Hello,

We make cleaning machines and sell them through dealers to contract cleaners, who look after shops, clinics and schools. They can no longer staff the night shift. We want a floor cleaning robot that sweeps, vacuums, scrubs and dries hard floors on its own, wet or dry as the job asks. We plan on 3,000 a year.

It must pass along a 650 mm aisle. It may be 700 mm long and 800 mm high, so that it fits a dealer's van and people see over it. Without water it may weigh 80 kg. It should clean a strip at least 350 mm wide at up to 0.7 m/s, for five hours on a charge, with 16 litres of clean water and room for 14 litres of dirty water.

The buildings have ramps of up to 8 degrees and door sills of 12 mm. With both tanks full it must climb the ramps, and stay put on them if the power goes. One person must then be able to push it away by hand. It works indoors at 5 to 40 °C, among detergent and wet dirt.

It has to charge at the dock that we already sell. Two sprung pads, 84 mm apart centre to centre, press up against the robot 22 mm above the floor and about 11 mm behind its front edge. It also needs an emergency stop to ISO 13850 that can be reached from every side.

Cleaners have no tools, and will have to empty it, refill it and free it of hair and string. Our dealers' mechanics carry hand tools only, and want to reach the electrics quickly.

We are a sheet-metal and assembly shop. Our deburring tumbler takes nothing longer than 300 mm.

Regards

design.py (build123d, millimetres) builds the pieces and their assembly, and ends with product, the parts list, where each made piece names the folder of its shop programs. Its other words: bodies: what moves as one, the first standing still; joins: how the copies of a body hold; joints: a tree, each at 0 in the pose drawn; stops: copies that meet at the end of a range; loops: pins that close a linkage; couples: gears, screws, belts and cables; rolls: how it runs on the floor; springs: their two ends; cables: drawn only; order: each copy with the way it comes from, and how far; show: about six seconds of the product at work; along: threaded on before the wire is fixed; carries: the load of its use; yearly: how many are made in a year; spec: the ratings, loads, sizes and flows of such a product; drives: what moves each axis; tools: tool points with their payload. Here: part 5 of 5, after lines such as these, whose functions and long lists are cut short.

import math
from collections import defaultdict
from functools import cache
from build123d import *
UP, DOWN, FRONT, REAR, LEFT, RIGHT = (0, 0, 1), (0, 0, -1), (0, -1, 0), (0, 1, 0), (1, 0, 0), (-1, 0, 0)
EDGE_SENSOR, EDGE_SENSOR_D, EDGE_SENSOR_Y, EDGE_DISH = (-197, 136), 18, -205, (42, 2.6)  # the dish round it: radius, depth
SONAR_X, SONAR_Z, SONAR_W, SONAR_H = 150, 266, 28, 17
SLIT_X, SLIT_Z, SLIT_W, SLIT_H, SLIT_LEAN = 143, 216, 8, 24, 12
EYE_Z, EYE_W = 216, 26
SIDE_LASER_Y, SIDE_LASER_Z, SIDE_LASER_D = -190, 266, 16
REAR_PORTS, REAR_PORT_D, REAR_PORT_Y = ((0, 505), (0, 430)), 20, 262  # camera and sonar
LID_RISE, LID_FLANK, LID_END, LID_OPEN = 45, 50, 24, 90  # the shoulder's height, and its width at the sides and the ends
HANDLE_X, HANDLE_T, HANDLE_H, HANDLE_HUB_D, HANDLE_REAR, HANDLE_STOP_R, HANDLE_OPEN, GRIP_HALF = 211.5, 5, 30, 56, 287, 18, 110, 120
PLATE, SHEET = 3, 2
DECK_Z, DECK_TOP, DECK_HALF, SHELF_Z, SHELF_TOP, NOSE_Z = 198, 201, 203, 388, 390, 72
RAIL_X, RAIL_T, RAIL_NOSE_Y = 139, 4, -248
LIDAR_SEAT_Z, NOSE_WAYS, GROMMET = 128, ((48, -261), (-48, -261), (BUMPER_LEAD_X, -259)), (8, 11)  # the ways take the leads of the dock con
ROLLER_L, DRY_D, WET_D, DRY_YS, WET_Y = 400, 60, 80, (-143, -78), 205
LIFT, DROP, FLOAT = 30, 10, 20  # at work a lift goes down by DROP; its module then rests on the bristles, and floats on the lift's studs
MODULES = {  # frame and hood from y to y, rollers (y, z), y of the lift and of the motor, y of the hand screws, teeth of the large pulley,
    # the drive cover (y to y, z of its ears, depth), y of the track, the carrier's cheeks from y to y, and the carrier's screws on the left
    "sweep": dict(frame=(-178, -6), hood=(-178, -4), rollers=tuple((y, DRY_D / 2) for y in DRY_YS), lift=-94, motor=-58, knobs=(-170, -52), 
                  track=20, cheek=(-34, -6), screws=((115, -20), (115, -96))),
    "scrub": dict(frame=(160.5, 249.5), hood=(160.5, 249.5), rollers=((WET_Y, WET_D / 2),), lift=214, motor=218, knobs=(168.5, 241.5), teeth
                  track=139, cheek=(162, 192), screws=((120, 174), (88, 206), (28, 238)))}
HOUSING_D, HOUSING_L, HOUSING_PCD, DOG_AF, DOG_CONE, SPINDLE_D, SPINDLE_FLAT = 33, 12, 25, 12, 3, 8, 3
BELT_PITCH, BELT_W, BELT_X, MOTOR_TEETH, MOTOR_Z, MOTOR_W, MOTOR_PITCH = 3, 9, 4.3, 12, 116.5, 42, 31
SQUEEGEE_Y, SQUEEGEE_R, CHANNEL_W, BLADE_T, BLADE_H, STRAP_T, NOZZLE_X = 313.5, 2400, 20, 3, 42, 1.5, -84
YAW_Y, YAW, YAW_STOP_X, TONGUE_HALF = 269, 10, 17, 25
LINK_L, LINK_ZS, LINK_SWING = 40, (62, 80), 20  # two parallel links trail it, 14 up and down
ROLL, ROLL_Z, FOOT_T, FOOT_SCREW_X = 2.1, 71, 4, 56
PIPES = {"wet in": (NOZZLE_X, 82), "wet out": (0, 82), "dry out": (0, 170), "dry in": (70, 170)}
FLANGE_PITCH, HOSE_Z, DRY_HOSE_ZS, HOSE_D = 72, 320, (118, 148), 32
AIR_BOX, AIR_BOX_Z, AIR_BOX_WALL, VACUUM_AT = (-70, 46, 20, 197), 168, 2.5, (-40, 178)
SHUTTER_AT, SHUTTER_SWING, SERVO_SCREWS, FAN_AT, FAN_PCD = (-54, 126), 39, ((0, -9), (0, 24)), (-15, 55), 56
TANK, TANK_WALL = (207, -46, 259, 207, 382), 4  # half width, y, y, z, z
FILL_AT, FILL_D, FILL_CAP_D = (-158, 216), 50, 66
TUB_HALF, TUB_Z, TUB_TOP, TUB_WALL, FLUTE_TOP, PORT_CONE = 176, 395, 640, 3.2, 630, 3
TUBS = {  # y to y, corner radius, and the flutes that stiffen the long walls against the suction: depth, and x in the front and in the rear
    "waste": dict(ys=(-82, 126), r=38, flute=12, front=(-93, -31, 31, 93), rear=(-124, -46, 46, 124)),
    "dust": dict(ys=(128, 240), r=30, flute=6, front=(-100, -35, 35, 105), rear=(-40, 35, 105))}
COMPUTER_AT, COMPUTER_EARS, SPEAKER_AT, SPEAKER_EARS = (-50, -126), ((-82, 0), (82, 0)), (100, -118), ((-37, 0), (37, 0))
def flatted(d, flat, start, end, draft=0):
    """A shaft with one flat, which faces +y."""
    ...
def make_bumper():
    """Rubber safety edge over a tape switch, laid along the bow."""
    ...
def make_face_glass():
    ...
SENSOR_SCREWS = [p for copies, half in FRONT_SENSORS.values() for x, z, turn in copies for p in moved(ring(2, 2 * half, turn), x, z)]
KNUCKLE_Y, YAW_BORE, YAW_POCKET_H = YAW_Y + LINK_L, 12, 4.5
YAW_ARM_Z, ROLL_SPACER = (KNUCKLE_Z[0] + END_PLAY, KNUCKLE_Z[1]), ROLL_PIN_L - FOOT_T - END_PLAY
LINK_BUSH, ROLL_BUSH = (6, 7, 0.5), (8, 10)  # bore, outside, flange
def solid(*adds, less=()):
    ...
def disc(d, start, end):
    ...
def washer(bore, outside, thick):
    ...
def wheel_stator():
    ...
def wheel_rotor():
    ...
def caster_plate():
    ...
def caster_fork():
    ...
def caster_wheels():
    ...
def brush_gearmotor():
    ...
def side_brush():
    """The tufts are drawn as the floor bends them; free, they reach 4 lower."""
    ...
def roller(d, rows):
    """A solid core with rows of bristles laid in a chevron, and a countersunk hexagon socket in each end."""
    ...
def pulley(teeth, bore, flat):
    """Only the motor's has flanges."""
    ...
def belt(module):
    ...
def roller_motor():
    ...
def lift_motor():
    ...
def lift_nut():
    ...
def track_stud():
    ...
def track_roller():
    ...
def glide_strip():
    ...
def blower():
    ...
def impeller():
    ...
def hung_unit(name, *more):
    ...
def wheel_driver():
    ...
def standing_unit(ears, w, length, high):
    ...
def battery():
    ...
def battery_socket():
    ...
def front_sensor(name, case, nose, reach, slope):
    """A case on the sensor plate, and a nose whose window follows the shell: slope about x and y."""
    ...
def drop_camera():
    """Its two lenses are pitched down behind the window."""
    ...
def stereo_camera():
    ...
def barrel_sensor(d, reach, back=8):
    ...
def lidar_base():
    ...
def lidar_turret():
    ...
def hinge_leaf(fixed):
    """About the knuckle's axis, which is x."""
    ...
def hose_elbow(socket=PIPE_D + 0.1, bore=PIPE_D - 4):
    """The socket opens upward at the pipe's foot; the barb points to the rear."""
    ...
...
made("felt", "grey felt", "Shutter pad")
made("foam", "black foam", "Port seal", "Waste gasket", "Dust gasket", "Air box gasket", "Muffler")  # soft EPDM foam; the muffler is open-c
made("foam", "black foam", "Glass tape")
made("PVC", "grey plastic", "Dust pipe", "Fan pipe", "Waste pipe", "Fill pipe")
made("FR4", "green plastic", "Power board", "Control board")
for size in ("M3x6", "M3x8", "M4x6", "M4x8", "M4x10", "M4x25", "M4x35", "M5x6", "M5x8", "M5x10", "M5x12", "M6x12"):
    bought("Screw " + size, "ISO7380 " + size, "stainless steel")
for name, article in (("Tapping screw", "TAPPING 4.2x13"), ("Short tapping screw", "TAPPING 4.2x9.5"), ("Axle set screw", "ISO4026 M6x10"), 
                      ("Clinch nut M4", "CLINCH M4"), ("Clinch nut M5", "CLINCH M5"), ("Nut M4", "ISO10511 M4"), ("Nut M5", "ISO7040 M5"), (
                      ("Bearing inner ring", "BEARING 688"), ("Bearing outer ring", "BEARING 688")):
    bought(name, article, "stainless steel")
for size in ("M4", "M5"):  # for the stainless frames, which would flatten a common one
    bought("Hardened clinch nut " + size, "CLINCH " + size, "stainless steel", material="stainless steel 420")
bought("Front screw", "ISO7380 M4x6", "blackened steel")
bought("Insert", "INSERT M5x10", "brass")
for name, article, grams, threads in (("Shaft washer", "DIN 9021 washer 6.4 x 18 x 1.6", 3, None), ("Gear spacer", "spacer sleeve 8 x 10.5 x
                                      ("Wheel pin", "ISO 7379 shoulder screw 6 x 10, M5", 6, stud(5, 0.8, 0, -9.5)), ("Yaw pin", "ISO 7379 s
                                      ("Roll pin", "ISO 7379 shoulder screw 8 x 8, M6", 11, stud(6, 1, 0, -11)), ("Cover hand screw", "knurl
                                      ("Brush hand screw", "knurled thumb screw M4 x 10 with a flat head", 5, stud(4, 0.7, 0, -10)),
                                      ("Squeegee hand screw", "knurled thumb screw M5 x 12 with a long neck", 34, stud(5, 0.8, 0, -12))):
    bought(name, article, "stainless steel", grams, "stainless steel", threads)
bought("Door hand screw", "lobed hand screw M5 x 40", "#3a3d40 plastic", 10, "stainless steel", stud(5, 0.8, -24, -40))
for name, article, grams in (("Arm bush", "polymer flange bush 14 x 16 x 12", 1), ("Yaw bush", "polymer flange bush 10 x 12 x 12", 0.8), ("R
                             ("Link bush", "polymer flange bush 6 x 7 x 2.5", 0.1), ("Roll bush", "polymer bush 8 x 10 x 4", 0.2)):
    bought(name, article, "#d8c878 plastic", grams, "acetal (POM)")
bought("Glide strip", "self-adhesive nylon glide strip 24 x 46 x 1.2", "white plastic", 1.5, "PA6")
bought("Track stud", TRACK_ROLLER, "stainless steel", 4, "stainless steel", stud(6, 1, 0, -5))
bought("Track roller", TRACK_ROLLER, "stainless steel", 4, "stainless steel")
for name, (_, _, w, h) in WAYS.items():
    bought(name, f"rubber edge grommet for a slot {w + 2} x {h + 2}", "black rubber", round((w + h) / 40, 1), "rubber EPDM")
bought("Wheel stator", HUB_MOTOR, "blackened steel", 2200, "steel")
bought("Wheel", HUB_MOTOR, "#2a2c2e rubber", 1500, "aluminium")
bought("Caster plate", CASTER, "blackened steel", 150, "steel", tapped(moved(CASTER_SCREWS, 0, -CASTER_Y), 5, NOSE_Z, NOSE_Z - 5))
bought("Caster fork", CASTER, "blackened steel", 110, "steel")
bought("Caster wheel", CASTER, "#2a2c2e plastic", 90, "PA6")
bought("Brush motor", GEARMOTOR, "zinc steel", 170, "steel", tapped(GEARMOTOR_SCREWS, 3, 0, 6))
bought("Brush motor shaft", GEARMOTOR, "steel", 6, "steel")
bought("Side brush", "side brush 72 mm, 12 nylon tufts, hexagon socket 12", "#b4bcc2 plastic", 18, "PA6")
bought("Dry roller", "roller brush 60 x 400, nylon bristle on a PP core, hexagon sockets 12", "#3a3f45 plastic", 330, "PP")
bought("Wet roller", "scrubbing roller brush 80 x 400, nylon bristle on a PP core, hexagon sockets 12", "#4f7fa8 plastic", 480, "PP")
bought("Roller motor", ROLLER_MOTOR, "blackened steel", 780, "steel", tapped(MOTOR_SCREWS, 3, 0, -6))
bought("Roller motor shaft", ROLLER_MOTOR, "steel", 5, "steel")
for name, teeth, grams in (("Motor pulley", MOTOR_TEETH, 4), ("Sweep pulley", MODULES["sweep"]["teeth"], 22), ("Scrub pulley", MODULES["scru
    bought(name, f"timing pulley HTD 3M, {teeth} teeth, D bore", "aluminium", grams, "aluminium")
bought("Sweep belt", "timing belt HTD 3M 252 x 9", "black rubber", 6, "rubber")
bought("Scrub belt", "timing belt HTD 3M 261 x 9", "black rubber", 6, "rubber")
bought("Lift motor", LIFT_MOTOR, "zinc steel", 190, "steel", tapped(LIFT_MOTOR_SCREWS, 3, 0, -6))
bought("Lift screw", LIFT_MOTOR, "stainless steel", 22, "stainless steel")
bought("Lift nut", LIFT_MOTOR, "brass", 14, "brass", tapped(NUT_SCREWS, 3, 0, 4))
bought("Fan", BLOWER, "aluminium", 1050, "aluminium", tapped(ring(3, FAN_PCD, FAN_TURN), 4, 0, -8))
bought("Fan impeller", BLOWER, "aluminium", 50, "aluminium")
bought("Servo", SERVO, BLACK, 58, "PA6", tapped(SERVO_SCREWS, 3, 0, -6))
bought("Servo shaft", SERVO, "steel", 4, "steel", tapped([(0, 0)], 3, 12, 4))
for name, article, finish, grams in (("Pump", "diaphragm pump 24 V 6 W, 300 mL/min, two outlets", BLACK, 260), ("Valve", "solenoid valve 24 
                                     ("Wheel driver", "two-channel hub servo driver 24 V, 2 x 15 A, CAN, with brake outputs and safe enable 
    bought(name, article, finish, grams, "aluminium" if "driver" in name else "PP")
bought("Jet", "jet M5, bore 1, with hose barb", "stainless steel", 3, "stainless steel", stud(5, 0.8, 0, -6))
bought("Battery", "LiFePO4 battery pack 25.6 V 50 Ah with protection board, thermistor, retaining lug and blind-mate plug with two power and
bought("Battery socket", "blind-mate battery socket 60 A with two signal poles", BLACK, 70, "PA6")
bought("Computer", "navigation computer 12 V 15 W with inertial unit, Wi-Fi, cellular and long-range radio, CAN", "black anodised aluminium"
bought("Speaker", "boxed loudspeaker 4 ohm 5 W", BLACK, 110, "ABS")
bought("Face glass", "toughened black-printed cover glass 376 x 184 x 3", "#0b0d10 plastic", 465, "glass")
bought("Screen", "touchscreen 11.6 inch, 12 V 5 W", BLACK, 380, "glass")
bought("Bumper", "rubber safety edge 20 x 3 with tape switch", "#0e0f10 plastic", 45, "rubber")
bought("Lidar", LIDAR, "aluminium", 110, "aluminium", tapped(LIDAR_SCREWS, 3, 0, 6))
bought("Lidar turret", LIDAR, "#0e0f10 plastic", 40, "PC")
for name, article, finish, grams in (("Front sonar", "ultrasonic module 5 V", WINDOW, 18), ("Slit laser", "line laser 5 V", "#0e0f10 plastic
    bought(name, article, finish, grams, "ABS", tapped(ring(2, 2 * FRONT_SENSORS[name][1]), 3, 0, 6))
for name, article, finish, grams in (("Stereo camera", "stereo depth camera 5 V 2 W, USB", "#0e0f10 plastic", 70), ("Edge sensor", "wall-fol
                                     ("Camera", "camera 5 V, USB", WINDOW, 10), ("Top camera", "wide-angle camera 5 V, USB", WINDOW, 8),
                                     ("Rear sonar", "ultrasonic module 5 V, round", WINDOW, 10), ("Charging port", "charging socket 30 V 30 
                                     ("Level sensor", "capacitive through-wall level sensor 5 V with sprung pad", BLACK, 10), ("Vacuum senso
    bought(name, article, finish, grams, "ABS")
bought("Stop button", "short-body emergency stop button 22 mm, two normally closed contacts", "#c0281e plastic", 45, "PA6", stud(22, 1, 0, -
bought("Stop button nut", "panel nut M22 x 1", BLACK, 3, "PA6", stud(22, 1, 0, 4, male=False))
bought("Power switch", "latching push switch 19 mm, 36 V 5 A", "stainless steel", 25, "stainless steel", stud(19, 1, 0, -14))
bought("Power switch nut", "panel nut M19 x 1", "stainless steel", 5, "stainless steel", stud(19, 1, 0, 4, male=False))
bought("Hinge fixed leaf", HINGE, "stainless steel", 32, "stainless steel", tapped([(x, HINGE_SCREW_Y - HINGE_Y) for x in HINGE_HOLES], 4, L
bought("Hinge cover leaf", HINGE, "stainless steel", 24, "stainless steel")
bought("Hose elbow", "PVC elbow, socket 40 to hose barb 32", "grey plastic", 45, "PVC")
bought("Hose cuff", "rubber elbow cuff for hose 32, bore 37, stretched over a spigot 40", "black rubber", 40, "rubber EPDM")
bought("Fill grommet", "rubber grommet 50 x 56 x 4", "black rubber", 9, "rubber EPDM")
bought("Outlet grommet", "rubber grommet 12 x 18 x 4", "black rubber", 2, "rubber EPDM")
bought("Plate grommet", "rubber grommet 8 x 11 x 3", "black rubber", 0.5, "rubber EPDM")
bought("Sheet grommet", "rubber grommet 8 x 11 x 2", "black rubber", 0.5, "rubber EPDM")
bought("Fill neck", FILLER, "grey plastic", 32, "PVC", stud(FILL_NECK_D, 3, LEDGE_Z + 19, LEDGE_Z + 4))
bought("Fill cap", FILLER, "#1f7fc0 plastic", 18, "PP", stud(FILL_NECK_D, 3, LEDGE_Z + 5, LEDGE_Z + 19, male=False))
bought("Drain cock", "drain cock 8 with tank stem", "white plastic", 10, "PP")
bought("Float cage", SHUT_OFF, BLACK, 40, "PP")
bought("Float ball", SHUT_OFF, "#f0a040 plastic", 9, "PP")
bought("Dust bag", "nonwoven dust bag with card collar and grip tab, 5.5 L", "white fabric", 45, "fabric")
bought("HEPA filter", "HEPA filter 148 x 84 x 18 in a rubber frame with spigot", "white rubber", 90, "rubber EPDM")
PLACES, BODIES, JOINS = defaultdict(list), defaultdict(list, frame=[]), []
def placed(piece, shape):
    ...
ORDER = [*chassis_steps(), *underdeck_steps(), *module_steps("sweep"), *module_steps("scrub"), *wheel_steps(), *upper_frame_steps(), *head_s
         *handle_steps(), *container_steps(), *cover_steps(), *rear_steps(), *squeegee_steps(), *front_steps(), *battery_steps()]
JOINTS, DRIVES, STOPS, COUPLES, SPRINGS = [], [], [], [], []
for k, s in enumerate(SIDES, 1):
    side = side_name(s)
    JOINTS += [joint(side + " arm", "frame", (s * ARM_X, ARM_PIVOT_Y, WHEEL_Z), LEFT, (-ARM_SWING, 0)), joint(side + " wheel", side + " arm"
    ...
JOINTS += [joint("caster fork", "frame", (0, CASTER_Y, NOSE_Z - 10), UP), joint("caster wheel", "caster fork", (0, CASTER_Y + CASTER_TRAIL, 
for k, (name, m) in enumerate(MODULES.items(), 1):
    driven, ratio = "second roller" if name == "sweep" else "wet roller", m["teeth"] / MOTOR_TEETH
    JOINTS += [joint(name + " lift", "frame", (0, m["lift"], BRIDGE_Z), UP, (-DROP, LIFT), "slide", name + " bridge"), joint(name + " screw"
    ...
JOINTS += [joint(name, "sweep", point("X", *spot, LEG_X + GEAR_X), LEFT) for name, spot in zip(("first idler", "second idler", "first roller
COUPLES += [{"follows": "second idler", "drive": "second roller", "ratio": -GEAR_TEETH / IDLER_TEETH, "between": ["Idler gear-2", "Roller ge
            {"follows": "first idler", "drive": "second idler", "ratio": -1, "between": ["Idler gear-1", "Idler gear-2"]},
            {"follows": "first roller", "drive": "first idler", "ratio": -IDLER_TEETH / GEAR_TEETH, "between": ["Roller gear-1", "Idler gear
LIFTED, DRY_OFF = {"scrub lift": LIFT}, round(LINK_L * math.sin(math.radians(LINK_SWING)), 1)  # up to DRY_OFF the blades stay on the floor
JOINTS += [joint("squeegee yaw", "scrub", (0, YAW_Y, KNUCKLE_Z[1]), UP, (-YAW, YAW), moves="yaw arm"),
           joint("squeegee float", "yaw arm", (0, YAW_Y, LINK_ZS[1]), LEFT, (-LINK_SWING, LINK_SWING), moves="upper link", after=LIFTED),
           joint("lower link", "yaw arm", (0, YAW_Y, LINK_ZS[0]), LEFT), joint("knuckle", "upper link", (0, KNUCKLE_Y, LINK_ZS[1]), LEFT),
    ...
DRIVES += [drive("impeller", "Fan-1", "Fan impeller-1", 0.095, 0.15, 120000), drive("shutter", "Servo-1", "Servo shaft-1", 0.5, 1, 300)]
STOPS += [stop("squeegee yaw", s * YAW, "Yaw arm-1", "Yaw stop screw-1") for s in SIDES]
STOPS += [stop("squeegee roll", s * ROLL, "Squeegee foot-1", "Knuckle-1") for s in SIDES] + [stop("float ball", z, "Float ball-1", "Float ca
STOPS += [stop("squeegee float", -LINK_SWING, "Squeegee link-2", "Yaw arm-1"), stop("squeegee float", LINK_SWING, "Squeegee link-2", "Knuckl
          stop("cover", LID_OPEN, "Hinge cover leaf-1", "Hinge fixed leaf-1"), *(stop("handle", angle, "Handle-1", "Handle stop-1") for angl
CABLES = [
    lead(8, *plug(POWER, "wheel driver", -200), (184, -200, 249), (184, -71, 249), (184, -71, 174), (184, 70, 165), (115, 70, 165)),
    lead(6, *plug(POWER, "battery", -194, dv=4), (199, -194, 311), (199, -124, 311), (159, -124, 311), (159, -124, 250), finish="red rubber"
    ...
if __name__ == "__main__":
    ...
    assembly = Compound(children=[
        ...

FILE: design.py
        *placed("Roll bush", washer(ROLL_BUSH[0] + 0.08, ROLL_BUSH[1], FOOT_T)),  # Roll bush
        *placed("Glide strip", glide_strip()),  # Glide strip
        *placed("Track stud", track_stud()),  # Track stud
        *placed("Track roller", track_roller()),  # Track roller
        *placed("Roll spacer", washer(8.2, 28, ROLL_SPACER)),  # Roll spacer
        *placed("Deck guard", edge_guard("Deck guard", "Z", DECK_Z, DECK_TOP)),  # Deck guard
        *placed("Wheel lead guard", edge_guard("Wheel lead guard", "X", 0, RAIL_T)),  # Wheel lead guard
        *placed("Nose lead guard", edge_guard("Nose lead guard", "X", 0, RAIL_T)),  # Nose lead guard
        *placed("Long lead guard", edge_guard("Long lead guard", "X", 0, RAIL_T)),  # Long lead guard
        *placed("Wheel stator", wheel_stator()),  # Wheel stator
        *placed("Wheel", wheel_rotor()),  # Wheel
        *placed("Caster plate", caster_plate()),  # Caster plate
        *placed("Caster fork", caster_fork()),  # Caster fork
        *placed("Caster wheel", caster_wheels()),  # Caster wheel
        *placed("Brush motor", brush_gearmotor()),  # Brush motor
        *placed("Brush motor shaft", solid(flatted(6, 2.5, -20, 7.9))),  # Brush motor shaft
        *placed("Side brush", side_brush()),  # Side brush
        *placed("Dry roller", roller(DRY_D, 4)),  # Dry roller
        *placed("Wet roller", roller(WET_D, 8)),  # Wet roller
        *placed("Roller motor", roller_motor()),  # Roller motor
        *placed("Roller motor shaft", solid(flatted(5, 2, -19.9, 14))),  # Roller motor shaft
        *placed("Motor pulley", pulley(MOTOR_TEETH, 5.05, 2.03)),  # Motor pulley
        *placed("Sweep pulley", pulley(MODULES["sweep"]["teeth"], SPINDLE_D, SPINDLE_FLAT)),  # Sweep pulley
        *placed("Scrub pulley", pulley(MODULES["scrub"]["teeth"], SPINDLE_D, SPINDLE_FLAT)),  # Scrub pulley
        *placed("Sweep belt", belt("sweep")),  # Sweep belt
        *placed("Scrub belt", belt("scrub")),  # Scrub belt
        *placed("Lift motor", lift_motor()),  # Lift motor
        *placed("Lift screw", lift_screw()),  # Lift screw
        *placed("Lift nut", lift_nut()),  # Lift nut
        *placed("Fan", blower()),  # Fan
        *placed("Fan impeller", impeller()),  # Fan impeller
        *placed("Servo", servo()),  # Servo
        *placed("Servo shaft", servo_shaft()),  # Servo shaft
        *placed("Pump", hung_unit("pump")),  # Pump
        *placed("Valve", valve()),  # Valve
        *placed("Wheel driver", wheel_driver()),  # Wheel driver
        *placed("Jet", jet()),  # Jet
        *placed("Battery", battery()),  # Battery
        *placed("Battery socket", battery_socket()),  # Battery socket
        *placed("Computer", standing_unit(COMPUTER_EARS, 150, 84, 32)),  # Computer
        *placed("Speaker", standing_unit(SPEAKER_EARS, 62, 62, 34)),  # Speaker
        *placed("Face glass", make_face_glass()),  # Face glass
        *placed("Screen", screen()),  # Screen
        *placed("Bumper", make_bumper()),  # Bumper
        *placed("Lidar", lidar_base()),  # Lidar
        *placed("Lidar turret", lidar_turret()),  # Lidar turret
        *placed("Front sonar", front_sensor("Front sonar", (32, 22, 22), (SONAR_W - 0.4, SONAR_H - 0.4), 33.8, (0, 11.7))),  # Front sonar
        *placed("Slit laser", front_sensor("Slit laser", (31, 22, 20), (SLIT_W - 0.4, SLIT_H - 0.4), 32, (11.6, 0))),  # Slit laser
        *placed("Laser camera", front_sensor("Laser camera", (32, 28, 22), (EYE_W - 0.4, EYE_W - 0.4, 5.8), 43.3, (-10, 0))),  # Laser camera
        *placed("Drop camera", drop_camera()),  # Drop camera
        *placed("Stereo camera", stereo_camera()),  # Stereo camera
        *placed("Edge sensor", barrel_sensor(EDGE_SENSOR_D - 0.1, 30)),  # Edge sensor
        *placed("Side laser", solid(disc(SIDE_LASER_D, 0, 13), less=[disc(9, 12, 13)])),  # Side laser
        *placed("Camera", barrel_sensor(REAR_PORT_D - 0.2, 7)),  # Camera
        *placed("Top camera", barrel_sensor(REAR_PORT_D - 0.2, 2.8, 6)),  # Top camera
        *placed("Rear sonar", barrel_sensor(REAR_PORT_D - 0.2, 10)),  # Rear sonar
        *placed("Charging port", barrel_sensor(REAR_PORT_D - 0.2, 6)),  # Charging port
        *placed("Light strip", light_strip()),  # Light strip
        *placed("Level sensor", level_sensor()),  # Level sensor
        *placed("Vacuum sensor", barrel_sensor(7.9, AIR_BOX_WALL, 16)),  # Vacuum sensor
        *placed("Stop button", stop_button()),  # Stop button
        *placed("Stop button nut", panel_nut(22)),  # Stop button nut
        *placed("Power switch", power_switch()),  # Power switch
        *placed("Power switch nut", panel_nut(19)),  # Power switch nut
        *placed("Hinge fixed leaf", hinge_leaf(True)),  # Hinge fixed leaf
        *placed("Hinge cover leaf", hinge_leaf(False)),  # Hinge cover leaf
        *placed("Hose elbow", hose_elbow()),  # Hose elbow
        *placed("Hose cuff", hose_elbow(37, 33)),  # Hose cuff
        *placed("Fill grommet", grommet(FILL_D, FILL_D + 6, TANK_WALL)),  # Fill grommet
        *placed("Outlet grommet", grommet(12, 18, TANK_WALL)),  # Outlet grommet
        *placed("Plate grommet", grommet(*GROMMET, PLATE)),  # Plate grommet
        *placed("Sheet grommet", grommet(*GROMMET, SHEET)),  # Sheet grommet
        *placed("Fill neck", fill_neck()),  # Fill neck
        *placed("Fill cap", fill_cap()),  # Fill cap
        *placed("Drain cock", drain_cock()),  # Drain cock
        *placed("Float cage", float_cage()),  # Float cage

        *placed("Float ball", float_ball()),  # Float ball
        *placed("Dust bag", dust_bag()),  # Dust bag
        *placed("HEPA filter", hepa_filter()),  # HEPA filter
    ])

product = {
    "name": "Four-in-one floor cleaning robot",
    "yearly": 3000,
    "pieces": PIECES,
    "bodies": dict(BODIES),
    "joins": JOINS,
    "joints": JOINTS,
    "drives": DRIVES,
    "stops": STOPS,
    "loops": [{"between": ["lower link", "knuckle"], "at": [0, KNUCKLE_Y, LINK_ZS[0]], "axis": list(LEFT)}],
    "couples": COUPLES,
    "springs": SPRINGS,
    "rolls": {"along": list(FRONT), "wheels": [["left wheel", "Wheel-1"], ["right wheel", "Wheel-2"], ["caster wheel", "Caster wheel-1"]]},
    # Rails. Pack: 25.6 V from the battery, 60 A at peak; its state comes by CAN. Dock and charging port feed it through an ideal diode each and a 30 A fuse, so both are dead without a charger.
    #   Logic: 25.6 V through a 3 A fuse and the power switch. 12 V 3 A from the power board's converter: computer. On the control board 12 V 1 A (servo, light strips), 5 V 1 A (sensors) and 3.3 V (controller).
    #   Wheels, and Motors: 25.6 V, each through a 30 A fuse and a 30 A stop relay of its own, precharged through a PTC resistor of 22 ohms, which shuts itself off on a shorted rail.
    # Stop button: one contact cuts the coils of both relays, the other the wheel driver's enable. The controller reads the button, both rails and both charging inputs,
    #   and closes the relays only after a reset, with no contact welded and no charger on.
    # Wheels: wheel driver (Wheels rail, CAN), one lead a wheel with phases, Hall sensors, encoder and brake. The driver's brake outputs hold the brakes open; without power or enable their springs shut them.
    # On the Motors rail: fan (15 A fuse) and roller motors (7.5 A each), with built-in drivers, power and CAN in one lead;
    #   side brushes and lifts (with their encoders) on four 2 A bridges of the control board, and pump and valve on its switches, behind a 7.5 A fuse. A resettable fuse cuts a jammed side brush off.
    # Slit lasers: a switch on the control board. Sonars, edge sensor, bumper: its inputs. So are the level sensor, which stops pump and fan when the waste tank is full,
    #   and the vacuum sensor, which tells a blocked hose or a risen float. Screen, lidar, cameras, side lasers, speaker: ports of the computer, which also feed them.
    "cables": CABLES,
    "order": ORDER,
    "show": [{"move": {"sweep lift": LIFT, "scrub lift": LIFT}, "seconds": 1},
             {"move": {"sweep lift": -DROP, "sweep float": DROP, "scrub lift": -DROP, "scrub float": DROP, "shutter": SHUTTER_SWING}, "seconds": 1.2},
             {"move": {"roll": 500, "left brush": -900, "right brush": 900, "second roller": -1440, "wet roller": 1440, "impeller": 3600, "squeegee yaw": YAW}, "seconds": 3, "steady": True},
             {"move": {"scrub lift": DRY_OFF, "scrub float": 0, "squeegee float": -LINK_SWING, "squeegee yaw": 0}, "seconds": 1},
             {"move": {"roll": 700, "impeller": 5400}, "seconds": 1.2, "steady": True},
             {"move": {"cover": LID_OPEN}, "seconds": 1}, {"move": {"cover": 0}, "seconds": 0.8}, {"move": {"handle": HANDLE_OPEN}, "seconds": 1}],
    "tools": [{"on": "Clean tank-1", "at": [0, 110, sum(TANK[3:]) / 2], "payload_kg": 16}, {"on": "Waste tank-1", "at": [0, sum(TUBS["waste"]["ys"]) / 2, (TUB_Z + TUB_TOP) / 2], "payload_kg": 14}],
    "carries": [{"on": ["Clean tank-1"], "newtons": 157}, {"on": ["Waste tank-1"], "newtons": 137}],
    "spec": {"size": [550, 616, 690], "grams": 70000, "volts": 25.6, "watts": 256, "run_hours": 5,
             "flows": [{"of": "air", "bar": 0.2, "in": [NOZZLE_X, PIPES["wet in"][1] + 20, HOSE_Z], "out": [*FAN_AT, AIR_BOX_Z - 8], "open": {"shutter": SHUTTER_SWING}, "bore": 20}]},
}
